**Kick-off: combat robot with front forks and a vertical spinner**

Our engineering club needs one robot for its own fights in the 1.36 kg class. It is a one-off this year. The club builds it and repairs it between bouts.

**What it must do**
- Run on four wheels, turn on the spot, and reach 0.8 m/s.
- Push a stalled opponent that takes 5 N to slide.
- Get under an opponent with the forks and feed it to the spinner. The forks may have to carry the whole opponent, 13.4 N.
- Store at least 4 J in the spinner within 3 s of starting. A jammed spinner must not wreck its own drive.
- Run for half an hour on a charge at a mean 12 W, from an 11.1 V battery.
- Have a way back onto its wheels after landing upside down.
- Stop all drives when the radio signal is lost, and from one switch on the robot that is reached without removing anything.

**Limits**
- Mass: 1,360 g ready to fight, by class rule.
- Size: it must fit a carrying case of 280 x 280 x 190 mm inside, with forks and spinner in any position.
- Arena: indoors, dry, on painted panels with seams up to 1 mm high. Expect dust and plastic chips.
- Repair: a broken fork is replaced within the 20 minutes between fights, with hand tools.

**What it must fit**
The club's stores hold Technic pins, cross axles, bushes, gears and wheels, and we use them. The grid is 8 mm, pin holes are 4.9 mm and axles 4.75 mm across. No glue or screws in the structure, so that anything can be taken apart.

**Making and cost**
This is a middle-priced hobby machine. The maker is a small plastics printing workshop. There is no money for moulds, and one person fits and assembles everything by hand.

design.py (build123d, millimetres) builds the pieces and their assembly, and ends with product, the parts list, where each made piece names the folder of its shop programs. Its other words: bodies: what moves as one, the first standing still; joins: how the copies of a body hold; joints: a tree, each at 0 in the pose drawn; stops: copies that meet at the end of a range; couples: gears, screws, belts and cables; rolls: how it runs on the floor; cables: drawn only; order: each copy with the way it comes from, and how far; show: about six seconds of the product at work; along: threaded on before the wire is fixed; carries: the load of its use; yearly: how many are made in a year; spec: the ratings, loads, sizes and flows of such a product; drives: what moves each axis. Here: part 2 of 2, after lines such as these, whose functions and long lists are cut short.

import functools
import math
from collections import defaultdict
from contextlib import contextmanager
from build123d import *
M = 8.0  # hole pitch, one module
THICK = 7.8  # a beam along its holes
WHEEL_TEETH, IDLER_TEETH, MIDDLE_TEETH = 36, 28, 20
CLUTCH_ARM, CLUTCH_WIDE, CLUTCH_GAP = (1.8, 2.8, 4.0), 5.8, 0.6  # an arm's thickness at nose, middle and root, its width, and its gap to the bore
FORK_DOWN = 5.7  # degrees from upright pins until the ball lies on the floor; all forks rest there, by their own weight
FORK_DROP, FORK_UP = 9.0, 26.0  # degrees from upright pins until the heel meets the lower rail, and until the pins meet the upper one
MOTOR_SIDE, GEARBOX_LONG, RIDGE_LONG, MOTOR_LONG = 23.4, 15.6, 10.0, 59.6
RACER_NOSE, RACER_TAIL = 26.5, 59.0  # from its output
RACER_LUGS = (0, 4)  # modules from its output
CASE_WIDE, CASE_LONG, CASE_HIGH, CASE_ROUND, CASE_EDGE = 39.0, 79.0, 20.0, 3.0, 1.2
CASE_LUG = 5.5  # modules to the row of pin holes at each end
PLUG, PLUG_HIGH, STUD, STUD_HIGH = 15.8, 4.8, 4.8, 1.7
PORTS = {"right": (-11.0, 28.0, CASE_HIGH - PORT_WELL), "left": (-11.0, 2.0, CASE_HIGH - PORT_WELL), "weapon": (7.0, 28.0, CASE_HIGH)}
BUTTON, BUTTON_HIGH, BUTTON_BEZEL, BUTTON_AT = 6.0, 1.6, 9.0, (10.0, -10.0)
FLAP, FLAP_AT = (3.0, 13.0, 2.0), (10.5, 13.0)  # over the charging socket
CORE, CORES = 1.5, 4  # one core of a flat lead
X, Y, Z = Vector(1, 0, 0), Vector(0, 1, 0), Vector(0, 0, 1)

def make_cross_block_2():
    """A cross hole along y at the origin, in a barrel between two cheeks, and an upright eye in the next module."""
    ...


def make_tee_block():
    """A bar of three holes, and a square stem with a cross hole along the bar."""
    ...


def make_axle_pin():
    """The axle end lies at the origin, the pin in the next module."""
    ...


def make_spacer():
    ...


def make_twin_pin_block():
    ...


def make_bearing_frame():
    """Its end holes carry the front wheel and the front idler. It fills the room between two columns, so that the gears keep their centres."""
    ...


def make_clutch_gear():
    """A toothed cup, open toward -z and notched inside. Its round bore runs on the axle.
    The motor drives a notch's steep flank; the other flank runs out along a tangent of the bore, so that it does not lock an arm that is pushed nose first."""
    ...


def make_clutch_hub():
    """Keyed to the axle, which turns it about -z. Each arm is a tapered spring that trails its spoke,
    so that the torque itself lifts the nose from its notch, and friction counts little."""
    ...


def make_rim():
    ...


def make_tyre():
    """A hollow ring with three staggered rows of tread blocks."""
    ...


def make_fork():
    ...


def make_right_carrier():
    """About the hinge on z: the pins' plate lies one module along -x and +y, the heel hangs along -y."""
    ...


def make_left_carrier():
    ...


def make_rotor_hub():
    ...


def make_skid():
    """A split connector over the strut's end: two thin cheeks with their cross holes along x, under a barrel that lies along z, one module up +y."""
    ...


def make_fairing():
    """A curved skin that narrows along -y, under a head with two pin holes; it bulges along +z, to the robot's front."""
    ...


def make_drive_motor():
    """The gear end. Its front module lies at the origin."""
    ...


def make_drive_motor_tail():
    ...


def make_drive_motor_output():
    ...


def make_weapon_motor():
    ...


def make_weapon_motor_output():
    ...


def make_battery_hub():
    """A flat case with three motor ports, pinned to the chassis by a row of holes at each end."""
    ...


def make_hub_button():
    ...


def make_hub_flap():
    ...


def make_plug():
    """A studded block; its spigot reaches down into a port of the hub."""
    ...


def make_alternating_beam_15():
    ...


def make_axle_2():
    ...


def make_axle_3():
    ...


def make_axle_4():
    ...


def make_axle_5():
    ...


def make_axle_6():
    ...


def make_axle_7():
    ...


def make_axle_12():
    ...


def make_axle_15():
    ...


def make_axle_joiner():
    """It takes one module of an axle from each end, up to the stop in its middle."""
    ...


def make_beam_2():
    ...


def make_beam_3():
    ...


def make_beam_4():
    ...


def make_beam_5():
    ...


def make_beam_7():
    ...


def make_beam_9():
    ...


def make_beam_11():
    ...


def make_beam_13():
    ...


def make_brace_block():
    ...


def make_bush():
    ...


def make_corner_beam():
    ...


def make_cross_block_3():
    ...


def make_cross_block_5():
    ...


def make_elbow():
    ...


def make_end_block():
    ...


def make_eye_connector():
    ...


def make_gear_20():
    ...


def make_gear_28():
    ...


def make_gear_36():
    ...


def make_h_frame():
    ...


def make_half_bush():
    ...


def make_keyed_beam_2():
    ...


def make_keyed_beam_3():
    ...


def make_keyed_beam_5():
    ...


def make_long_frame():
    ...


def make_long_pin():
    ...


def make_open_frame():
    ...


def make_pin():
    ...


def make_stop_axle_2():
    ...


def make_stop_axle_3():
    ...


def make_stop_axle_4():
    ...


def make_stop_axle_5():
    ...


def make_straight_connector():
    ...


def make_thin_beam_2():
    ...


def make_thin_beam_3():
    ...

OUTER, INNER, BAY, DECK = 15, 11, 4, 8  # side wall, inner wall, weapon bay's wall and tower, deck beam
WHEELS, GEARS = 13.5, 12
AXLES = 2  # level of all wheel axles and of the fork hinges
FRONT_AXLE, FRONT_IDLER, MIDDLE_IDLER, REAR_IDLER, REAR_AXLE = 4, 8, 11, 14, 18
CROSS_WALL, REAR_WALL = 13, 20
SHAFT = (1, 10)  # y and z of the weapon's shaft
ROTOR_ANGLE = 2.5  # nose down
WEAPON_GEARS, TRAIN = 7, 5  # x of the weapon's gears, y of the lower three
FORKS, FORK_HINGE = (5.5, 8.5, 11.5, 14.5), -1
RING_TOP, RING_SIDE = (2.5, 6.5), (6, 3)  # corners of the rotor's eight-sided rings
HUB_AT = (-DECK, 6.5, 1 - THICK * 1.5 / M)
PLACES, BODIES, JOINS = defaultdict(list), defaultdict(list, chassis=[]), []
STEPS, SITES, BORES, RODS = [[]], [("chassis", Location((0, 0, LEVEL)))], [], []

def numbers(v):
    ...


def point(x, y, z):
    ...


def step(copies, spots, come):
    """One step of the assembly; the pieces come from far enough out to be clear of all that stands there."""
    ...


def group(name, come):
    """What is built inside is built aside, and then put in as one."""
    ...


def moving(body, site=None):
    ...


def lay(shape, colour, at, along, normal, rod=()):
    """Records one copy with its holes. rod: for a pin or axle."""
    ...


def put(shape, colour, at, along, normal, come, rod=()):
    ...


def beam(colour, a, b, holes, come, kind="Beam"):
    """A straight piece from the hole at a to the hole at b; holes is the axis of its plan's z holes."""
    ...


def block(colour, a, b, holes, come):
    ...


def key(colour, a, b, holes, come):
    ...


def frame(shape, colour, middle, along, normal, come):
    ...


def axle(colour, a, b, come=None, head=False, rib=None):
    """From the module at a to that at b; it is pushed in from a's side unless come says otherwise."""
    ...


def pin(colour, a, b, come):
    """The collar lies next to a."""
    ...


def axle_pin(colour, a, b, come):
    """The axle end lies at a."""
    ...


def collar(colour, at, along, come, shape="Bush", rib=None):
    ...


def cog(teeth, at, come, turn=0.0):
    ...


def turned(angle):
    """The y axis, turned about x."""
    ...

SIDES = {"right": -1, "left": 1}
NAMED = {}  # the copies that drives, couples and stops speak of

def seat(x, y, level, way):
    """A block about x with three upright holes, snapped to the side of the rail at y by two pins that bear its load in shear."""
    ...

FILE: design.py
def build_spine():
    """The cross wall behind the weapon, the floor beams and the walls of the weapon bay."""
    y = CROSS_WALL
    beam("white", (-2, y, 1), (2, y, 1), Z, Z)
    pin("white", (0, y, 1), (0, y, 3), Z)
    put("Spacer", "white", (0, y, 2), X, Z, Z)
    beam("white", (-2, y, 3), (2, y, 3), Z, Z)
    for s in SIDES.values():
        key("black", (s, y, 2), (2 * s, y, 2), Z, -Y)
        frame("H frame", "grey", (6 * s, y, 2), X, -Y, X * s)
        axle("grey", (2 * s, y, 4), (2 * s, y, 0))
        axle("black", (s, y, 0), (s, y, 4))
    beam("black", (-BAY, y - 1, 0), (BAY, y - 1, 0), Z, -Y)
    seat(-DECK + 1, y, 0, -Y)
    for s in SIDES.values():
        x = BAY * s
        beam("grey", (x, 10, 1), (x, 14, 1), Z, -Y)
        key("grey", (x, 12, 2), (x, 13, 2), Z, -Y)
        key("blue", (x, 10, 2), (x, 11, 2), Z, -Y)
        beam("grey", (x, 10, 3), (x, 14, 3), Z, -Y)
        axle("grey", (x, y, 4), (x, y, 0))
        axle("grey", (x, 12, 0), (x, 12, 2), head=True)
        frame("H frame", "grey", (x, 6, 2), Y, -X, -Y)
        for k in (11, 10):
            axle("grey", (x, k, 4), (x, k, 0))
    beam("black", (-BAY, 8, 1), (BAY, 8, 1), Z, X)
    for s in SIDES.values():
        x, out = BAY * s, X * s
        block("black", (x, 6, 2), (x, 8, 2), X, out)
        collar("grey", (x, 8, 3), Z, out)
        key("grey", (x, 6, 3), (x + s, 6, 3), Z, out)
        axle("grey", (x, 8, 4), (x, 8, 0))
        axle("black", (x, 6, 5), (x, 6, 0))


def build_pod(side):
    """One side's drive: inner wall, motor, five gears, two wheels and the outer wall."""
    s, z = SIDES[side], AXLES
    out, x, wall, gears = X * s, INNER * s, OUTER * s, GEARS * s
    frame("H frame", "grey", (x, 6, z), Y, -X, out)
    put("Bearing frame", "black", (x, (FRONT_AXLE + FRONT_IDLER) / 2, z), Y, X, out)
    for level in (1, 3):
        axle("grey", (x, 3, level), (x, 9, level))
        beam("blue", (x, 10, level), (x, REAR_WALL, level), Z, Y)
    for y in (MIDDLE_IDLER, REAR_IDLER):
        block("grey", (x, y - 1, z), (x, y + 1, z), X, out)
    block("black", (x, REAR_AXLE - 2, z), (x, REAR_AXLE + 2, z), X, out)
    axle("grey", (x, 10, 4), (x, 10, 0))
    for y in (15, 16):
        axle("grey", (x, y, 3), (x, y, 1))
    for y in (REAR_AXLE - 1, REAR_AXLE + 1):
        pin("black", (x, y, z), (x - s, y, z), -out)
    unit = [lay(name, "", (x - s, REAR_AXLE, z), out, Z) for name in ("Drive motor", "Drive motor tail")]
    with moving(f"{side} rear wheel"):
        unit.append(lay("Drive motor output", "", (x - s, REAR_AXLE, z), out, Z))
    step([copy for copy, _ in unit], unit[1][1], -out)
    NAMED[f"{side} motor"] = [unit[0][0], unit[2][0]]
    if side == "left":
        for k in RACER_LUGS:
            for level in (0, 4):
                pin("black", (x, TRAIN + k, level), (x - s, TRAIN + k, level), -out)
    with moving(f"{side} rear wheel"):
        axle("black", (wall, REAR_AXLE, z), (x - s, REAR_AXLE, z))
        NAMED[f"{side} rear wheel"] = cog(WHEEL_TEETH, (gears, REAR_AXLE, z), out)
    with moving(f"{side} front wheel"):
        axle("grey", (x, FRONT_AXLE, z), (wall, FRONT_AXLE, z), head=True)
        NAMED[f"{side} front wheel"] = cog(WHEEL_TEETH, (gears, FRONT_AXLE, z), out)
    for name, y in (("front idler", FRONT_IDLER), ("rear idler", REAR_IDLER)):
        with moving(f"{side} {name}"):
            axle("black", (x, y, z), (gears, y, z), head=True)
            NAMED[f"{side} {name}"] = cog(IDLER_TEETH, (gears, y, z), out)
    with moving(f"{side} middle idler"):
        NAMED[f"{side} middle idler"] = cog(MIDDLE_TEETH, (gears, MIDDLE_IDLER, z), out)
    for name, y in (("front wheel", FRONT_AXLE), ("rear wheel", REAR_AXLE)):
        with moving(f"{side} {name}"), group(f"{side} {name}", out):
            rim, tyre = (put(shape, colour, (WHEELS * s, y, z), Y, X, out) for shape, colour in (("Rim", "grey"), ("Tyre", "black")))
            JOINS.append([tyre, rim, "press"])
            NAMED[f"{side} {name} tyre"] = tyre
    with group(f"{side} outer wall", out):
        frame("H frame", "grey", (wall, 5, z), Y, -X, out)
        block("black", (wall, FRONT_AXLE - 1, z), (wall, FRONT_AXLE + 1, z), X, out)
        for y in (FRONT_AXLE - 1, FRONT_AXLE + 1):
            for level in (1, 3):
                collar("grey", (wall, y, level), Z, out)
            axle("grey", (wall, y, 4), (wall, y, 0))
        with group(f"{side} blue rails", Y):
            twin = put("Twin pin block", "grey", (wall, REAR_AXLE - 2, z), Y, X, Z)
            for level, come in ((1, -Z), (3, Z)):
                JOINS.append([twin, beam("blue", (wall, 9, level), (wall, 19, level), Z, come), "snap"])
        block("grey", (wall, MIDDLE_IDLER - 1, z), (wall, MIDDLE_IDLER + 1, z), X, out)
        collar("grey", (wall, 14, z), Z, out)
        axle("grey", (wall, 10, 4), (wall, 10, 0))
    with moving(f"{side} middle idler"):
        collar("black", (wall - s, MIDDLE_IDLER, z), X, Z)
        axle("brown", (wall, MIDDLE_IDLER, z), (x, MIDDLE_IDLER, z), head=True)
    for level, come in ((4, Z), (0, -Z)):
        put("Corner beam", "black", (wall, 12, level), -out, Z * -s, come)
    for a, y in ((wall, 14), (wall, 12), (x, 12)):
        axle("grey", (a, y, 4), (a, y, 0))
    if side == "left":
        unit = [lay("Weapon motor", "", (x - 2, TRAIN, z), X, Z)]
        with moving("weapon motor"):
            unit.append(lay("Weapon motor output", "", (x - 2, TRAIN, z), X, X.cross(turned(-GEARED_ANGLE))))
            step([copy for copy, _ in unit], unit[0][1], -X)
            with group("clutch", -X):
                put("Clutch hub", "white", (WEAPON_GEARS + (THICK - CLUTCH_WIDE) / 2 / M, TRAIN, z), turned(-GEARED_ANGLE), -X, X)
                NAMED["weapon motor"] = put("Clutch gear", "white", (WEAPON_GEARS, TRAIN, z), turned(-GEARED_ANGLE), -X, -X)
                axle("brown", (WEAPON_GEARS - 0.1, TRAIN, z), (WEAPON_GEARS + 1.9, TRAIN, z), head=True, rib=turned(-GEARED_ANGLE))
        NAMED["racer"] = [copy for copy, _ in unit]


def build_rear_wall():
    y = REAR_WALL
    with group("rear wall", Y):
        frame("Long frame", "black", (0, y, 2), X, -Y, Y)
        block("black", (-2, y, 2), (2, y, 2), Y, Y)
        for s in SIDES.values():
            axle("grey", (2 * s, y, 3), (2 * s, y, 1), head=True)
            for level in (1.75, 2.25):
                beam("black", (8 * s, y, level), (6 * s, y, level), Z, Y, "Thin beam")
            pin("black", (9 * s, y, 2), (10 * s, y, 2), X * s)
            block("black", (10 * s, y, 1), (10 * s, y, 3), X, X * s)
    for s in SIDES.values():
        for level in (1, 3):
            axle("red", (10 * s, y, level), (10 * s, y - 1, level))
        pin("black", (4 * s, y, 1), (4 * s, y, 0), -Z)
        beam("black", (3 * s, y, 0), (INNER * s, y, 0), Z, -Z)
        axle("grey", (6 * s, y, 3), (6 * s, y, 0), head=True)
        axle("grey", (8 * s, y, 3), (8 * s, y, 0))
        axle("black", (INNER * s, y, 0), (INNER * s, y, 3))


def build_forks(side):
    """All is threaded on the hinge's axle, from the outer block to the inner. Each carrier hangs free, with 0.4 mm of play or more between its spacers."""
    s, y, z = SIDES[side], FORK_HINGE, AXLES
    come = X * -s
    axle("black", (OUTER * s, y, z), (BAY * s, y, z))
    put("End block", "grey", (OUTER * s, 1, z), -Y, Z, come)
    for n, a in reversed(list(enumerate(FORKS, 1))):
        name, x = f"{side} fork {n}", a * s
        with moving(name, Location(point(x, y, z), (FORK_DOWN, 0, 0))), group(name, come):
            carrier = put(f"{side.title()} carrier", "black", (0, 0, 0), Y * -s, X * -s, Z)
            pins = [pin("blue", (k, -1, 2), (k, -1, 0), Z) for k in (-0.5 * s, 0.5 * s)]
            put("Fork", "orange", (0, -1, 0), X, Z, -Z)
            NAMED[name] = (carrier, pins[0])
        if n % 2 == 0:
            for k in (1.5, 2.5):
                collar("black", (x - k * s, y, z), X, come)
        elif n > 1:
            collar("grey", (10 * s, y, z), X, come)
            block("black", (9 * s, 0, z), (9 * s, y, z), X, come)
    put("End block", "grey", (BAY * s, 1, z), -Y, Z, come)


def build_front_wall(side):
    """The links of both corners, the forks and the front frame. The links lie between the frames' prongs, where no long axle can stand before them:
    they are stacked from below upward on the fixture's slave axles, 3 M long, one in each upright hole. These clock the holes and hold the stack
    together on its way in, and each is pushed out by the axle that takes its place."""
    s = SIDES[side]
    wall, inner, bay = OUTER * s, INNER * s, BAY * s
    thin = lambda colour, a, b: beam(colour, a, b, Z, Z, "Thin beam")
    with group(f"{side} front wall", -Y):
        for level in (0.75, 1, 1.25, AXLES, 2.75, 3, 3.25):
            if level == AXLES:
                with group(f"{side} forks", Z):
                    build_forks(side)
                key("black", (wall - s, 0, level), (wall - 2 * s, 0, level), Z, Z)
                collar("black", (bay + s, 0, level), Z, Z)
            elif abs(level - AXLES) > 1:
                collar("grey", (wall, 1, level), Z, Z, "Half bush")
                thin("orange", (wall, 0, level), (wall - 2 * s, 0, level))
                thin("orange", (bay, 0, level), (bay, 2, level))
                collar("black", (bay + s, 0, level), Z, Z, "Half bush")
            elif abs(level - AXLES) == 1:
                key("black", (inner, 0, level), (inner, 1, level), Z, Z)
                key("black", (7 * s, 0, level), (9 * s, 0, level), Z, Z)
            else:
                thin("blue", (wall, 0, level), (wall, 1, level))
                thin("blue", (wall - s, 0, level), (wall - 2 * s, 0, level))
                thin("blue", (bay, 1, level), (bay, 2, level))
                thin("blue", (bay, 0, level), (bay + s, 0, level))
        NAMED[f"{side} front"] = frame("H frame", "grey", (9 * s, 0, 2), X, -Y, Y)
        for colour, x, top in (("grey", wall - s, 4), ("grey", wall - 2 * s, 4), ("yellow", bay + s, 4), ("black", bay, 5)):
            axle(colour, (x, 0, top), (x, 0, 0))
        for x in (inner, 9 * s, 7 * s):
            axle("black", (x, 0, 0), (x, 0, 3))
        seat(DECK * s, 0, 0 if side == "right" else 4, Y)  # for the hub, or for the left deck beam
    for x, y in ((wall, 0), (wall, 1), (inner, 1), (bay, 1)):
        axle("grey", (x, y, 4), (x, y, 0))


def on_hub(*at):
    """A place in the hub, from mm to modules."""
    return tuple(Vector(HUB_AT) + Vector(*at) / M)


def build_hub():
    """The hub drops onto four pins. The block behind it, for the deck beam, goes on before the plugs."""
    x, y, _ = HUB_AT
    for k, end in ((1, -CASE_LUG), (-1, -CASE_LUG), (2, CASE_LUG), (0, CASE_LUG)):
        pin("black", (x + k, y + end, 0), (x + k, y + end, 1), Z)
    unit = [lay(name, "", on_hub(*at), X, Z) for name, at in (("Battery hub", (0, 0, 0)), ("Hub button", (*BUTTON_AT, CASE_HIGH)), ("Hub flap", (*FLAP_AT, CASE_HIGH)))]
    step([copy for copy, _ in unit], unit[0][1], Z)
    JOINS.append([unit[2][0], unit[0][0], "press"])
    pin("black", (x - 1, CROSS_WALL, 4), (x - 1, 12, 4), (-Y, 1.1, Z))
    block("grey", (x - 1, 12, 5), (x - 1, 12, 4), Y, (-Y, 1.1, Z))
    for name, at in PORTS.items():
        JOINS.append([put("Plug", "grey" if name == "weapon" else "black", on_hub(*at), X, Z, Z), unit[0][0], "press"])


# ---------------------------------------------------------------- Towers
def build_tower(side):
    s, (y, _) = SIDES[side], SHAFT
    out, x = X * s, BAY * s
    beam("grey", (x, 0, 5), (x, 6, 5), Z, Z)
    for k in (y + 1, y + 3):
        pin("blue", (x, k, 6), (x, k, 4), Z)
    with group(f"{side} tower", Z):
        frame("Open frame", "grey", (x, y + 2, 9), Z, -X, out)
        if side == "right":
            axle_pin("blue", (x + s, y, 6), (x, y, 6), out)
            with group("foot block", out):
                block("grey", (x + s, y, 6), (x + s, y, 5), Y, out)
                axle_pin("blue", (x + s, y + 1, 5), (x + s, y, 5), Y)
                collar("grey", (x + s, y + 1, 5), Y, Y)
        for k in (y, y + 4):
            pin("black", (x, k, 12), (x + s, k, 12), out)
        beam("black", (x + s, y - 1, 12), (x + s, y + 11, 12), X, out)
        put("Skid", "black", (x + s, y + 10.5, 12), -X, Y, Y)
        for k in (y + 10, y + 11):
            axle("red", (x + s - 0.5, k, 12), (x + s + 0.5, k, 12), out)
        axle_pin("blue", (x, y + 2, 13), (x, y + 2, 12), Z)


def build_right_cap():
    x, y = -BAY - 1, SHAFT[0] + 2
    for k in (y, y + 1):
        pin("black", (x, k, 12), (x - 1, k, 12), -X)
    beam("black", (x - 1, y, 12), (x - 1, y + 1, 12), X, -X)
    put("End block", "grey", (x - 1, y, 13), X, Y, Z)
    for k in (y + 0.75, y - 0.75):
        beam("black", (x, k, 13), (x - 1, k, 13), Y, Z, "Thin beam")
    for k in (x, x - 1):
        axle("red", (k, y - 0.5, 13), (k, y + 0.5, 13))
    # The seat of the rotor's lock. Its cross hole grips a loose axle, which goes on through the tower into the level rotor and is out in a fight.
    for k in (8, 6):
        pin("black", (x + 1, y + 2, k), (x, y + 2, k), -X)
    key("white", (x, y + 2, SHAFT[1]), (x, y + 2, 6), X, -X)


def build_right_deck():
    """The long black beam with its foot, and the two uprights that brace the right tower from it. The inner upright hangs on an axle in the tower, between two bushes."""
    x, y, z = -DECK, SHAFT[0] + 2, 5
    pin("blue", (x, CROSS_WALL, 4), (x, CROSS_WALL, z), Z)
    with group("right deck", (Z, 1.5, -X)):
        put("Alternating beam 15", "black", (x, 0, z), Y, X, Z)
        for s in SIDES.values():
            beam("black", (x + 0.75 * s, 0, z), (x + 0.75 * s, y - 1, z), X, X * s, "Thin beam")
        axle("red", (x - 0.5, 0, z), (x + 0.5, 0, z))
        axle("black", (x - 0.5, y - 1, z), (x + 1.5, y - 1, z))
        with group("tower brace", X):
            put("Brace block", "black", (x + 3, y, z + 2), -Z, -Y, Z)
            pin("blue", (x + 3, y + 1, z + 1), (x + 3, y, z + 1), Y)
            axle("black", (x + 1, y, z), (x + 3, y, z))
            put("End block", "black", (x + 2, y, z + 2), -Z, Y, -X)
            beam("black", (x + 1.25, y - 1, z), (x + 1.25, y, z), X, -X, "Thin beam")
        collar("black", (x + 1.75, y - 1, z), X, X, "Half bush")
    axle("grey", (x - 1, 12, z), (x, 12, z))
    for k in (y - 1, y + 1):
        collar("grey", (-BAY, k, z + 2), Y, X)
    axle("brown", (-BAY, y - 2, z + 2), (-BAY, y + 2, z + 2), head=True)


def build_left_deck():
    """The outer left tower, with the weapon's gears and their guard."""
    x, (y, z) = DECK, SHAFT
    for k in (1, CROSS_WALL):
        pin("black", (x, k, 4), (x, k, 5), Z)
    beam("black", (x, 1, 5), (x, CROSS_WALL, 5), Z, Z)
    for k in (y + 1, y + 3):
        pin("black", (x, k, 5), (x, k, 6), Z)
    frame("Open frame", "grey", (x, y + 2, 9), Z, -X, Z)
    for name, teeth, level, turn in (("weapon low idler", IDLER_TEETH, 6, ROTOR_ANGLE), ("weapon high idler", WHEEL_TEETH, z, -GEARED_ANGLE)):
        with moving(name):
            NAMED[name] = cog(teeth, (WEAPON_GEARS, TRAIN, level), Z, turn)
            for k in (1, 2):
                collar("grey", (WEAPON_GEARS - k, TRAIN, level), X, Y, rib=turned(turn))
            axle("brown", (x, TRAIN, level), (BAY, TRAIN, level), head=True, rib=turned(turn))
    with moving("rotor"):
        NAMED["weapon"] = cog(IDLER_TEETH, (WEAPON_GEARS, y, z), -Y, ROTOR_ANGLE)
        for k in (1, 2):  # they keep the gear in mesh
            collar("grey", (WEAPON_GEARS - k, y, z), X, -Y, rib=turned(ROTOR_ANGLE))
    for k in (y + 1, y + 3):
        pin("black", (x, k, 12), (x, k, 13), Z)
    with group("left cap", Z):
        beam("grey", (x - 3, y + 2.75, 13), (x - 1, y + 2.75, 13), Y, Y, "Thin beam")
        for k in (x - 3, x - 2, x - 1):
            axle("black" if k == x - 1 else "red", (k, y + 1.5, 13), (k, y + 2.5, 13))
        put("End block", "grey", (x - 2, y + 2, 13), -X, Y, -Y)
        beam("black", (x - 3, y + 1.25, 13), (x - 2, y + 1.25, 13), Y, -Y, "Thin beam")
        put("Tee block", "grey", (x, y + 1, 13), Y, Z, -Y)
    for level in (11, 9):
        axle_pin("brown", (x, y - 1, level), (x, y, level), -Y)
    put("Fairing", "orange", (x, y - 1, 12), X, -Y, -Y)


# ---------------------------------------------------------------- Rotor, about its shaft; t = 1 is the half with the front tooth
def build_rotor_core():
    """Three layers of beams, crossed and pinned through, with the two teeth. The inner beams are."""
    both = [(v * t, w * t) for t in (1, -1) for v, w in ((2, 0), (2, 1), (-2, 1), (2, 2), (-2, 2), (1, 3), (-1, 3), (4, 3), (-4, 3), (0, 4), (2, 4), (-2, 4), (1, 5), (-1, 5), (5, 2), (-5, 2))]
    rows = [(w, {3: 4, 4: 3}.get(abs(w), 2)) for w in range(-5, 6)]
    for w, half in rows:
        beam("black", (-1, -half, w), (-1, half, w), X, X)
    for t in (1, -1):
        frame("Open frame", "grey", (-1, -6 * t, 0), Y, -X, X)
    for v, w in both:
        pin("black", (-1, v, w), (1, v, w), X)
    for t in (1, -1):
        pin("grey", (-1, -7 * t, 2 * t), (1, -7 * t, 2 * t), X)
        pin("blue", (-1, -9 * t, -2 * t), (1, -9 * t, -2 * t), X)
        beam("white", (0, -7 * t, 2 * t), (0, -7 * t, t), X, X)
        key("black", (0, -7 * t, -2 * t), (0, -9 * t, -2 * t), X, X)
        for v, half in ((1, 5), (2, 5), (3, 1), (4, 3), (5, 2)):
            beam("black", (0, v * t, -half), (0, v * t, half), X, X)
        for w in (1, -1):
            key("black", (0, 3 * t, 2 * w), (0, 3 * t, 3 * w), X, X)
        # A tie between the corner axles: at full speed each half of the rim pulls outward with 32 N.
        beam("grey", (0, RING_SIDE[0] * t, -RING_SIDE[1]), (0, RING_SIDE[0] * t, RING_SIDE[1]), X, X)
    beam("black", (0, 0, -5), (0, 0, 5), X, X)
    for w, half in rows:
        beam("black", (1, -half, w), (1, half, w), X, X)
    for t in (1, -1):
        frame("Open frame", "grey", (1, -6 * t, 0), Y, -X, X)
        axle("brown" if t < 0 else "grey", (-1, -7 * t, -2 * t), (1, -7 * t, -2 * t), head=True)
        v = -RING_SIDE[0] * t
        for x in (-1, 1):
            for w in (-1, 1):
                beam("grey", (x, v, w), (2 * x, v, w), Z, X * x)
            key("black", (x, v, 0), (2 * x, v, 0), Z, X * x)
            axle("grey", (x, v, 2), (x, v, -2))
        v = -8 * t
        block("grey", (-1, v, 0), (1, v, 0), Y, -X)
        for x in (-1, 1):
            for w in (-1, 1):
                collar("grey", (x, v, w), Z, X * x)
            axle("brown", (x, v, 2), (x, v, -2), head=True)
        pin("blue", (0, v - t, 0), (0, v, 0), Y * -t)
        put("Straight connector", "grey", (0, v - t, 0), X, Y, Y * -t)
        block("black", (0, v - t, 2 * t), (0, v, 2 * t), X, Z * t)
        axle("grey", (0, v - t, 3 * t), (0, v - t, t))


def build_rotor_side(s):
    """A cheek with its hub, and the eight-sided ring round it."""
    x, out = 2 * s, X * s
    for v in (1, -1):
        for w in (2, -2):
            pin("black", (s, v, w), (x, v, w), out)
    with group(f"cheek {s}", out):
        frame("Open frame", "grey", (x, 0, 0), Y, out, out)
        for t in (1, -1):
            pin("black", (x, 3 * t, 0), (x, 2 * t, 0), (Y * -t, 1, out))
            beam("grey", (x, 2 * t, -1), (x, 2 * t, 1), Y, (Y * -t, 1.2, out))
        for t in (1, -1):
            for v in (2, -2):
                pin("black", (x, v, 2 * t), (x, v, 3 * t), Z * t)
            beam("white", (x, -3, 3 * t), (x, 3, 3 * t), Z, Z * t)
            beam("black", (x, -1, 4 * t), (x, 1, 4 * t), Z, Z * t)
            for v in (1, -1):
                pin("blue", (x, v, 5 * t), (x, v, 3 * t), Z * t)
            beam("grey", (x, -1, 5 * t), (x, 1, 5 * t), Z, Z * t)
    for v in (-1, 0, 1):
        beam("grey", (x, v, -1), (x, v, 1), X, out)
    for v, w in ((1, 0), (-1, 0), (0, 1), (0, -1)):
        pin("grey", (3 * s, v, w), (s, v, w), out)
    put("Rotor hub", "grey", (3 * s, 0, 0), Y, X, out)
    for t in (1, -1):
        axle("brown", (x, RING_SIDE[0] * t, 2), (x, RING_SIDE[0] * t, -2))
    for t in (1, -1):
        top, up = RING_TOP[1] * t, Z * t
        axle("black", (x, 0, 5.45 * t), (x, 0, 2.45 * t))
        with group(f"arch {s} {t}", up):
            put("Eye connector", "black", (x, 0, top), -up, Y, up)
            axle("black", (x, -1.5, top), (x, 1.5, top))
            for k in (1, -1):
                slope = Vector(0, k, -t).normalized()
                high, low = Vector(x, RING_TOP[0] * k, top), Vector(x, RING_SIDE[0] * k, RING_SIDE[1] * t)
                collar("grey", (x, 0.75 * k, top), Y, Y * k, "Half bush")
                with group(f"arc {s} {t} {k}", Y * k):
                    put("Elbow", "black", high, slope, X * -k * t, up)
                    axle("black", (high + low) / 2 + slope * 1.5, (high + low) / 2 - slope * 1.5)
                    put("Elbow", "black", low, -slope, X * k * t, slope)


def build_rotor_rim():
    """The panels between the two rings, and the corner axles that they hang on."""
    for t in (1, -1):
        top, up = RING_TOP[1] * t, Z * t
        with group(f"crown {t}", up):
            beam("white", (0, -1.5, top), (0, 1.5, top), X, X)
            for k in (1, -1):
                pin("blue", (-1, 0.5 * k, top), (1, 0.5 * k, top), -X)
                for x in (-1, 1):
                    beam("black", (x, 0.5 * k, top), (x, RING_TOP[0] * k, top), X, X * x)
        for k in (1, -1):
            rise, face = Vector(0, -k, t).normalized(), Vector(0, k, t).normalized()
            high, low = Vector(0, RING_TOP[0] * k, top), Vector(0, RING_SIDE[0] * k, RING_SIDE[1] * t)
            collar("black", high, X, up, rib=rise)
            with group(f"slope {t} {k}", face):
                beam("black", low + rise, low + rise * 4, X, X)
                for colour, n in (("blue", 2), ("brown", 3)):
                    pin(colour, low + rise * n - X, low + rise * n + X, -X)
                for x in (-1, 1):
                    key("white", low + X * x, low + rise * 4 + X * x, X, X * x)
            for corner in (high, low):
                if corner is high and k == t:
                    axle("black", corner - X * 2, corner + X * 2, rib=rise)
                else:
                    axle("brown", corner - X * 2.1, corner + X * 1.9, head=True, rib=rise)


def build_weapon():
    with moving("rotor", Location(point(0, *SHAFT), (ROTOR_ANGLE, 0, 0))):
        with group("rotor", Z):
            build_rotor_core()
            for s in SIDES.values():
                build_rotor_side(s)
            for v in (3, -3):
                for w in (2, -2):
                    axle("grey", (-2, v, w), (2, v, w))
            build_rotor_rim()
        axle("black", (-BAY - 1, 0, 0), (DECK + 1, 0, 0))
        for colour, x, come in (("yellow", -BAY - 1, -X), ("brown", DECK + 1, X)):
            collar(colour, (x, 0, 0), X, come)


def find_joins():
    """A pin's lips snap into the holes at its ends, and a long pin is tight in the hole between; an axle is tight in each cross hole."""
    found = {}
    for rod, at, along, kind in RODS:
        for piece, middle, axis, cross in BORES:
            apart = middle - at
            if cross == (kind == "axle") and apart.length < 0.7 * M and abs(axis.dot(along)) > 0.99 and apart.cross(along).length < 0.1:
                found[rod, piece] = "snap" if kind == "lip" else "press"
    return [[*pair, how] for pair, how in found.items()]


GEARED_ANGLE = ROTOR_ANGLE * IDLER_TEETH / WHEEL_TEETH
build_spine()
for side, s in SIDES.items():
    with group(f"{side} pod", X * s):
        build_pod(side)
    axle("yellow", (INNER * s, CROSS_WALL, 4), (INNER * s, CROSS_WALL, 0))
    if side == "right":  # the tie between the motors' tails; it parts in the grey joiner, so that a motor can be changed
        for colour, x in (("white", -1.5), ("grey", 0.5)):
            axle("grey", (x - 0.5, REAR_AXLE, 3), (x - 1.5, REAR_AXLE, 3))
            collar(colour, (x, REAR_AXLE, 3), X, X, "Axle joiner")
        axle("grey", (3, REAR_AXLE, 3), (1, REAR_AXLE, 3))
build_rear_wall()
for side in SIDES:
    build_front_wall(side)
build_hub()
for side in SIDES:
    build_tower(side)
build_right_deck()
build_right_cap()
build_left_deck()
build_weapon()
JOINS += find_joins()


if __name__ == "__main__":
    alternating_beam_15 = make_alternating_beam_15()
    axle_2 = make_axle_2()
    axle_3 = make_axle_3()
    axle_4 = make_axle_4()
    axle_5 = make_axle_5()
    axle_6 = make_axle_6()
    axle_7 = make_axle_7()
    axle_12 = make_axle_12()
    axle_15 = make_axle_15()
    axle_joiner = make_axle_joiner()
    axle_pin_piece = make_axle_pin()
    battery_hub = make_battery_hub()
    beam_2 = make_beam_2()
    beam_3 = make_beam_3()
    beam_4 = make_beam_4()
    beam_5 = make_beam_5()
    beam_7 = make_beam_7()
    beam_9 = make_beam_9()
    beam_11 = make_beam_11()
    beam_13 = make_beam_13()
    bearing_frame = make_bearing_frame()
    brace_block = make_brace_block()
    bush_piece = make_bush()
    clutch_gear = make_clutch_gear()
    clutch_hub = make_clutch_hub()
    corner_beam = make_corner_beam()
    cross_block_2 = make_cross_block_2()
    cross_block_3 = make_cross_block_3()
    cross_block_5 = make_cross_block_5()
    drive_motor = make_drive_motor()
    drive_motor_output = make_drive_motor_output()
    drive_motor_tail = make_drive_motor_tail()
    elbow = make_elbow()
    end_block = make_end_block()
    eye_connector = make_eye_connector()
    fairing = make_fairing()
    fork = make_fork()
    gear_20 = make_gear_20()
    gear_28 = make_gear_28()
    gear_36 = make_gear_36()
    h_frame = make_h_frame()
    half_bush = make_half_bush()
    hub_button = make_hub_button()
    hub_flap = make_hub_flap()
    keyed_beam_2 = make_keyed_beam_2()
    keyed_beam_3 = make_keyed_beam_3()
    keyed_beam_5 = make_keyed_beam_5()
    left_carrier = make_left_carrier()
    long_frame = make_long_frame()
    long_pin = make_long_pin()
    open_frame = make_open_frame()
    pin_piece = make_pin()
    plug = make_plug()
    right_carrier = make_right_carrier()
    rim = make_rim()
    rotor_hub = make_rotor_hub()
    skid = make_skid()
    spacer = make_spacer()
    stop_axle_2 = make_stop_axle_2()
    stop_axle_3 = make_stop_axle_3()
    stop_axle_4 = make_stop_axle_4()
    stop_axle_5 = make_stop_axle_5()
    straight_connector = make_straight_connector()
    tee_block = make_tee_block()
    thin_beam_2 = make_thin_beam_2()
    thin_beam_3 = make_thin_beam_3()
    twin_pin_block = make_twin_pin_block()
    tyre = make_tyre()
    weapon_motor = make_weapon_motor()
    weapon_motor_output = make_weapon_motor_output()
    assembly = Compound(children=[
        *[place * alternating_beam_15 for place in PLACES["Alternating beam 15 black"]],  # Alternating beam 15 black
        *[place * axle_2 for place in PLACES["Axle 2 black"]],  # Axle 2 black
        *[place * axle_2 for place in PLACES["Axle 2 grey"]],  # Axle 2 grey
        *[place * axle_2 for place in PLACES["Axle 2 red"]],  # Axle 2 red
        *[place * axle_3 for place in PLACES["Axle 3 black"]],  # Axle 3 black
        *[place * axle_3 for place in PLACES["Axle 3 grey"]],  # Axle 3 grey
        *[place * axle_4 for place in PLACES["Axle 4 black"]],  # Axle 4 black
        *[place * axle_4 for place in PLACES["Axle 4 grey"]],  # Axle 4 grey
        *[place * axle_5 for place in PLACES["Axle 5 black"]],  # Axle 5 black
        *[place * axle_5 for place in PLACES["Axle 5 brown"]],  # Axle 5 brown
        *[place * axle_5 for place in PLACES["Axle 5 grey"]],  # Axle 5 grey
        *[place * axle_5 for place in PLACES["Axle 5 yellow"]],  # Axle 5 yellow
        *[place * axle_6 for place in PLACES["Axle 6 black"]],  # Axle 6 black
        *[place * axle_7 for place in PLACES["Axle 7 grey"]],  # Axle 7 grey
        *[place * axle_12 for place in PLACES["Axle 12 black"]],  # Axle 12 black
        *[place * axle_15 for place in PLACES["Axle 15 black"]],  # Axle 15 black
        *[place * axle_joiner for place in PLACES["Axle joiner grey"]],  # Axle joiner grey
        *[place * axle_joiner for place in PLACES["Axle joiner white"]],  # Axle joiner white
        *[place * axle_pin_piece for place in PLACES["Axle pin black"]],  # Axle pin black
        *[place * axle_pin_piece for place in PLACES["Axle pin blue"]],  # Axle pin blue
        *[place * axle_pin_piece for place in PLACES["Axle pin brown"]],  # Axle pin brown
        *[place * battery_hub for place in PLACES["Battery hub"]],  # Battery hub
        *[place * beam_2 for place in PLACES["Beam 2 black"]],  # Beam 2 black
        *[place * beam_2 for place in PLACES["Beam 2 grey"]],  # Beam 2 grey
        *[place * beam_2 for place in PLACES["Beam 2 white"]],  # Beam 2 white
        *[place * beam_3 for place in PLACES["Beam 3 black"]],  # Beam 3 black
        *[place * beam_3 for place in PLACES["Beam 3 grey"]],  # Beam 3 grey
        *[place * beam_4 for place in PLACES["Beam 4 black"]],  # Beam 4 black
        *[place * beam_4 for place in PLACES["Beam 4 white"]],  # Beam 4 white
        *[place * beam_5 for place in PLACES["Beam 5 black"]],  # Beam 5 black
        *[place * beam_5 for place in PLACES["Beam 5 grey"]],  # Beam 5 grey
        *[place * beam_5 for place in PLACES["Beam 5 white"]],  # Beam 5 white
        *[place * beam_7 for place in PLACES["Beam 7 black"]],  # Beam 7 black
        *[place * beam_7 for place in PLACES["Beam 7 grey"]],  # Beam 7 grey
        *[place * beam_7 for place in PLACES["Beam 7 white"]],  # Beam 7 white
        *[place * beam_9 for place in PLACES["Beam 9 black"]],  # Beam 9 black
        *[place * beam_11 for place in PLACES["Beam 11 black"]],  # Beam 11 black
        *[place * beam_11 for place in PLACES["Beam 11 blue"]],  # Beam 11 blue
        *[place * beam_13 for place in PLACES["Beam 13 black"]],  # Beam 13 black
        *[place * bearing_frame for place in PLACES["Bearing frame black"]],  # Bearing frame black
        *[place * brace_block for place in PLACES["Brace block black"]],  # Brace block black
        *[place * bush_piece for place in PLACES["Bush black"]],  # Bush black
        *[place * bush_piece for place in PLACES["Bush brown"]],  # Bush brown
        *[place * bush_piece for place in PLACES["Bush grey"]],  # Bush grey
        *[place * bush_piece for place in PLACES["Bush yellow"]],  # Bush yellow
        *[place * clutch_gear for place in PLACES["Clutch gear white"]],  # Clutch gear white
        *[place * clutch_hub for place in PLACES["Clutch hub white"]],  # Clutch hub white
        *[place * corner_beam for place in PLACES["Corner beam black"]],  # Corner beam black
        *[place * cross_block_2 for place in PLACES["Cross block 2 black"]],  # Cross block 2 black
        *[place * cross_block_2 for place in PLACES["Cross block 2 grey"]],  # Cross block 2 grey
        *[place * cross_block_3 for place in PLACES["Cross block 3 black"]],  # Cross block 3 black
        *[place * cross_block_3 for place in PLACES["Cross block 3 grey"]],  # Cross block 3 grey
        *[place * cross_block_5 for place in PLACES["Cross block 5 black"]],  # Cross block 5 black
        *[place * drive_motor for place in PLACES["Drive motor"]],  # Drive motor
        *[place * drive_motor_output for place in PLACES["Drive motor output"]],  # Drive motor output
        *[place * drive_motor_tail for place in PLACES["Drive motor tail"]],  # Drive motor tail
        *[place * elbow for place in PLACES["Elbow black"]],  # Elbow black
        *[place * end_block for place in PLACES["End block black"]],  # End block black
        *[place * end_block for place in PLACES["End block grey"]],  # End block grey
        *[place * eye_connector for place in PLACES["Eye connector black"]],  # Eye connector black
        *[place * fairing for place in PLACES["Fairing orange"]],  # Fairing orange
        *[place * fork for place in PLACES["Fork orange"]],  # Fork orange
        *[place * gear_20 for place in PLACES["Gear 20 tan"]],  # Gear 20 tan
        *[place * gear_28 for place in PLACES["Gear 28 grey"]],  # Gear 28 grey
        *[place * gear_36 for place in PLACES["Gear 36 black"]],  # Gear 36 black
        *[place * h_frame for place in PLACES["H frame grey"]],  # H frame grey
        *[place * half_bush for place in PLACES["Half bush black"]],  # Half bush black
        *[place * half_bush for place in PLACES["Half bush grey"]],  # Half bush grey
        *[place * hub_button for place in PLACES["Hub button"]],  # Hub button
        *[place * hub_flap for place in PLACES["Hub flap"]],  # Hub flap
        *[place * keyed_beam_2 for place in PLACES["Keyed beam 2 black"]],  # Keyed beam 2 black
        *[place * keyed_beam_2 for place in PLACES["Keyed beam 2 blue"]],  # Keyed beam 2 blue
        *[place * keyed_beam_2 for place in PLACES["Keyed beam 2 grey"]],  # Keyed beam 2 grey
        *[place * keyed_beam_3 for place in PLACES["Keyed beam 3 black"]],  # Keyed beam 3 black
        *[place * keyed_beam_5 for place in PLACES["Keyed beam 5 white"]],  # Keyed beam 5 white
        *[place * left_carrier for place in PLACES["Left carrier black"]],  # Left carrier black
        *[place * long_frame for place in PLACES["Long frame black"]],  # Long frame black
        *[place * long_pin for place in PLACES["Long pin black"]],  # Long pin black
        *[place * long_pin for place in PLACES["Long pin blue"]],  # Long pin blue
        *[place * long_pin for place in PLACES["Long pin brown"]],  # Long pin brown
        *[place * long_pin for place in PLACES["Long pin grey"]],  # Long pin grey
        *[place * long_pin for place in PLACES["Long pin white"]],  # Long pin white
        *[place * open_frame for place in PLACES["Open frame grey"]],  # Open frame grey
        *[place * pin_piece for place in PLACES["Pin black"]],  # Pin black
        *[place * pin_piece for place in PLACES["Pin blue"]],  # Pin blue
        *[place * plug for place in PLACES["Plug black"]],  # Plug black
        *[place * plug for place in PLACES["Plug grey"]],  # Plug grey
        *[place * right_carrier for place in PLACES["Right carrier black"]],  # Right carrier black
        *[place * rim for place in PLACES["Rim grey"]],  # Rim grey
        *[place * rotor_hub for place in PLACES["Rotor hub grey"]],  # Rotor hub grey
        *[place * skid for place in PLACES["Skid black"]],  # Skid black
        *[place * spacer for place in PLACES["Spacer white"]],  # Spacer white
        *[place * stop_axle_2 for place in PLACES["Stop axle 2 black"]],  # Stop axle 2 black
        *[place * stop_axle_3 for place in PLACES["Stop axle 3 brown"]],  # Stop axle 3 brown
        *[place * stop_axle_3 for place in PLACES["Stop axle 3 grey"]],  # Stop axle 3 grey
        *[place * stop_axle_4 for place in PLACES["Stop axle 4 grey"]],  # Stop axle 4 grey
        *[place * stop_axle_5 for place in PLACES["Stop axle 5 brown"]],  # Stop axle 5 brown

        *[place * stop_axle_5 for place in PLACES["Stop axle 5 grey"]],  # Stop axle 5 grey
        *[place * straight_connector for place in PLACES["Straight connector grey"]],  # Straight connector grey
        *[place * tee_block for place in PLACES["Tee block grey"]],  # Tee block grey
        *[place * thin_beam_2 for place in PLACES["Thin beam 2 black"]],  # Thin beam 2 black
        *[place * thin_beam_2 for place in PLACES["Thin beam 2 blue"]],  # Thin beam 2 blue
        *[place * thin_beam_3 for place in PLACES["Thin beam 3 black"]],  # Thin beam 3 black
        *[place * thin_beam_3 for place in PLACES["Thin beam 3 grey"]],  # Thin beam 3 grey
        *[place * thin_beam_3 for place in PLACES["Thin beam 3 orange"]],  # Thin beam 3 orange
        *[place * twin_pin_block for place in PLACES["Twin pin block grey"]],  # Twin pin block grey
        *[place * tyre for place in PLACES["Tyre black"]],  # Tyre black
        *[place * weapon_motor for place in PLACES["Weapon motor"]],  # Weapon motor
        *[place * weapon_motor_output for place in PLACES["Weapon motor output"]],  # Weapon motor output
    ])


# ---------------------------------------------------------------- Product
COLOURS = {"grey": "#9a9c9b", "black": "#1b1b1d", "white": "#f2efe2", "blue": "#1c4fa6", "orange": "#e06a14", "red": "#b01e1e", "yellow": "#e8c820", "brown": "#5a2c1e", "tan": "#d3bf88"}
DRIVE_MOTOR = "geared DC motor, size L, 9 V 390 rpm 0.18 N m, suppressed"
WEAPON_MOTOR = "geared DC motor, racing type, 9 V 1240 rpm 0.14 N m, suppressed"
HUB = ("radio battery hub for Technic models: lithium polymer battery 3S, 11.1 V, 0.6 Ah, with protection board, thermistor, fuse and charger; "
       "power switch, receiver, three motor outputs of 3.5 A")
PLUG_NAME = "moulded four-pole motor plug, 2 x 2 studs, 3 A a pole"
UNITS = {
    "Drive motor": {"bought": DRIVE_MOTOR, "finish": "#a4a6a5 plastic", "material": "ABS", "grams": 13},
    "Drive motor tail": {"bought": DRIVE_MOTOR, "finish": "#5c5f60 plastic", "material": "ABS", "grams": 28},
    "Drive motor output": {"bought": DRIVE_MOTOR, "finish": "#e06a14 plastic", "material": "acetal (POM)", "grams": 1},
    "Weapon motor": {"bought": WEAPON_MOTOR, "finish": "#a4a6a5 plastic", "material": "ABS", "grams": 54},
    "Weapon motor output": {"bought": WEAPON_MOTOR, "finish": "#b01e1e plastic", "material": "acetal (POM)", "grams": 1},
    "Battery hub": {"bought": HUB, "finish": "#1b1b1d plastic", "material": "ABS", "grams": 88},
    "Hub button": {"bought": HUB, "finish": "#5c5f60 plastic", "material": "ABS", "grams": 0.1},
    "Hub flap": {"bought": HUB, "finish": "#5c5f60 plastic", "material": "TPE", "grams": 0.1},
    "Plug grey": {"bought": f"{PLUG_NAME}, dark grey", "finish": "#4a4d50 plastic", "material": "ABS", "grams": 2},
    "Plug black": {"bought": f"{PLUG_NAME}, black", "finish": "#1b1b1d plastic", "material": "ABS", "grams": 2},
}
# The fasteners, gears and wheels of the Technic system, which are sold singly
ACETAL = "acetal (POM)"
STOCK = {
    "Pin": ("friction pin, 2 modules", ACETAL), "Long pin": ("friction pin, 3 modules", ACETAL), "Axle pin": ("axle pin with friction", ACETAL),
    "Twin pin block": ("pin connector, 3 modules, with four pins", ACETAL),
    **{f"Axle {n}": (f"cross axle, {n} modules", ACETAL) for n in (2, 3, 4, 5, 6, 7, 12)}, "Axle 15": ("cross axle, 16 modules, cut to 15", ACETAL),
    **{f"Stop axle {n}": (f"cross axle with stop, {n} modules", ACETAL) for n in (3, 4, 5)}, "Stop axle 2": ("cross axle with stop, 3 modules, cut to 2", ACETAL),
    "Bush": ("axle bush", ACETAL), "Half bush": ("half axle bush", ACETAL), "Axle joiner": ("axle joiner, 2 modules", ACETAL), "Spacer": ("round spacer, 1 module", "ABS"),
    **{f"Gear {n}": (f"double-bevel gear, module 1, {n} teeth", "PA6" if n == IDLER_TEETH else ACETAL) for n in (MIDDLE_TEETH, IDLER_TEETH, WHEEL_TEETH)},
    "Rim": ("wheel rim 30.4 x 14", "ABS"), "Tyre": ("tyre 49.5 x 14", "TPE"),
}


def listed(piece):
    """What is neither a unit nor stock is sintered in nylon and dyed."""
    shape, _, colour = piece.rpartition(" ")
    finish = "black rubber" if shape == "Tyre" else f"{COLOURS[colour]} plastic"
    if shape in STOCK:
        return {"bought": f"Technic {STOCK[shape][0]}, {colour}", "material": STOCK[shape][1], "finish": finish}
    return {"folder": shape.lower().replace(" ", "_"), "material": "PA12", "finish": finish}


def hinge(name, x, y, z, body=None, **more):
    return {"name": name, "type": "hinge", "on": "chassis", "moves": body or name, "at": point(x, y, z), "axis": [1, 0, 0], **more}


def meshing(*train):
    """Each gear of a train follows the one before it."""
    return [{"follows": b, "drive": a, "ratio": -teeth_a / teeth_b, "between": [NAMED[b], NAMED[a]]} for (a, teeth_a), (b, teeth_b) in zip(train, train[1:])]


def flat_lead(*way):
    """The cores of a flat lead, side by side. Each point, in modules, comes with the way that the lead runs there and the way across it."""
    return [{"d": CORE, "finish": "black rubber", "through": [["chassis", numbers(Vector(point(*at)) + Vector(across).normalized() * (k - (CORES - 1) / 2) * CORE), numbers(Vector(run).normalized())]
                                                              for at, run, across in way]} for k in range(CORES)]


def port(name):
    """Where the lead leaves that plug, to the rear."""
    return on_hub(Vector(PORTS[name]) + Vector(0, PLUG / 2, PLUG_HIGH - CORE / 2))


TAIL = INNER - 1 + (THICK / 2 - MOTOR_LONG) / M  # x of the left drive motor's back
RIGHT_LEAD = [(port("right"), Y, X), ((-10.0, 13.0, 2.15), Y, X), ((-9.9, 14.6, 2.8), (0.1, 1, 1), (1, 0.3, -0.4)), ((-9.6, 15.1, 4.3), (0.3, 0.1, 1), (0.5, 1, -0.25)),
              ((-8.6, 15.1, 5.5), (1, 0, 0.5), Y), ((-5.5, 15.1, 5.8), X, Y), ((-1.8, 15.4, 5.0), (1, 0.3, -0.5), Y), ((-0.4, 17.2, 2.6), (0, 0.5, -1), (0, 1, 0.5)), ((-TAIL, REAR_AXLE, 1.4), -X, Y)]
LEFT_LEAD = [(port("left"), Y, X), ((-9.35, 9.3, 2.65), Y, X), ((-9.0, 11.0, 2.75), (0.4, 1, 0), (1, -0.4, 0)), ((-7.7, 13.0, 2.75), (0.6, 1, 0), (1, -0.6, 0)), ((-4.2, 15.3, 2.8), (1, 0.1, 0.3), -Y), ((-1.6, 14.9, 4.2), (1, 0, 0.3), -Y),
             ((1.0, 15.2, 4.2), (1, 0.3, -0.5), -Y), ((1.2, 16.7, 2.2), (-0.3, 0.7, -1), (0, -1, -0.7)), ((TAIL, REAR_AXLE, 1.2), X, -Y)]
WEAPON_LEAD = [(port("weapon"), Y, X), ((-6.8, 13.0, 1.9), (0.3, 1, -0.5), (1, -0.3, 0)), ((-3.8, 15.6, 1.0), X, -Y),
               ((5.6, 15.6, 1.0), X, -Y), ((7.9, 13.8, AXLES), -Y, -X), ((7.9, TRAIN + RACER_TAIL / M, AXLES), -Y, -X)]
DRIVE_TRAIN = [("rear wheel", REAR_AXLE, WHEEL_TEETH), ("rear idler", REAR_IDLER, IDLER_TEETH), ("middle idler", MIDDLE_IDLER, MIDDLE_TEETH),
               ("front idler", FRONT_IDLER, IDLER_TEETH), ("front wheel", FRONT_AXLE, WHEEL_TEETH)]
FORK_NAMES = [(f"{side} fork {n}", side, a * s) for side, s in SIDES.items() for n, a in enumerate(FORKS, 1)]
FORK_RANGE = numbers((-FORK_UP - FORK_DOWN, FORK_DROP - FORK_DOWN))
STEP_UP = WHEEL_TEETH / IDLER_TEETH

product = {
    "name": "Lego combat robot with forks and a vertical spinner",
    "yearly": 1,  # a one-off for its builder's own fights. No mould pays, so beams, frames and blocks are printed to the sizes of the moulded ones
    "pieces": {piece: UNITS.get(piece) or listed(piece) for piece in PLACES},
    "bodies": dict(BODIES),
    "joins": JOINS,
    "joints": [
        *[hinge(f"{side} {name}", GEARS * s, y, AXLES) for side, s in SIDES.items() for name, y, _ in DRIVE_TRAIN],
        hinge("weapon", 0, *SHAFT, body="rotor"),
        hinge("weapon high idler", WEAPON_GEARS, TRAIN, SHAFT[1]),
        hinge("weapon low idler", WEAPON_GEARS, TRAIN, 6),
        hinge("weapon motor", WEAPON_GEARS, TRAIN, AXLES),
        # Each fork lies on the floor by its own weight, rides up over a seam and falls back; its heel meets the rail only when the robot is lifted.
        *[hinge(name, x, FORK_HINGE, AXLES, range=FORK_RANGE, holds_by="load", lifted=True) for name, _, x in FORK_NAMES],
    ],
    "stops": [{"joint": name, "at": angle, "between": [NAMED[name][k], NAMED[f"{side} front"]]} for name, side, _ in FORK_NAMES for k, angle in enumerate(FORK_RANGE[::-1])],
    "couples": [
        *[couple for side in SIDES for couple in meshing(*[(f"{side} {name}", teeth) for name, _, teeth in DRIVE_TRAIN])],
        *meshing(("weapon", IDLER_TEETH), ("weapon high idler", WHEEL_TEETH), ("weapon low idler", IDLER_TEETH), ("weapon motor", WHEEL_TEETH)),
    ],
    "drives": [
        # At 9 V
        *[{"joint": f"{side} rear wheel", "by": NAMED[f"{side} motor"], "rated": 0.07, "peak": 0.18, "speed": 390 * 6} for side in SIDES],
        {"joint": "weapon", "by": NAMED["racer"], "rated": 0.04, "peak": round(0.14 / STEP_UP * 0.9, 2), "speed": round(1240 * 6 * STEP_UP)},
    ],
    "rolls": {"along": [0, -1, 0], "wheels": [[f"{side} {name} wheel", NAMED[f"{side} {name} wheel tyre"]] for side in SIDES for name in ("rear", "front")]},
    # Battery rail, inside the hub: three cells in series, 11.1 V, 5.8 A at most, through its fuse and its power switch to the receiver and the three outputs.
    # The button on its top, beside the deck beam, cuts all drives; so does the loss of the signal. It is charged in place, through the socket under its flap.
    # The outputs are pulsed to a mean of 9 V at most, limit at 3.5 A, and brake by shorting the motor. Two cores of a lead go to each brush.
    # Right drive motor: 1.3 A, rear sunk port, right lead. Left drive motor: 1.3 A, front sunk port, left lead. Weapon motor: 3.2 A, top port, weapon lead.
    # There are no brakes, encoders or other sensors.
    "cables": [*flat_lead(*RIGHT_LEAD), *flat_lead(*LEFT_LEAD), *flat_lead(*WEAPON_LEAD)],
    "carries": [{"on": [NAMED[f"{side} front"] for side in SIDES], "newtons": 13.4}],  # an opponent of 1.36 kg that has ridden up the forks
    "order": STEPS[0],
    "show": [
        {"move": {name: -20 for name, _, _ in FORK_NAMES}, "seconds": 0.6},
        {"move": {name: 0 for name, _, _ in FORK_NAMES}, "seconds": 0.4},
        {"move": {"weapon": -720}, "seconds": 1.4},
        {"move": {"weapon": -2520, "roll": 250}, "seconds": 2, "steady": True},
        {"move": {"weapon": -3600, "roll": 0}, "seconds": 1.5},
    ],
    "spec": {"grams": 1000, "volts": 11.1, "watts": 12, "run_hours": 0.5},
}
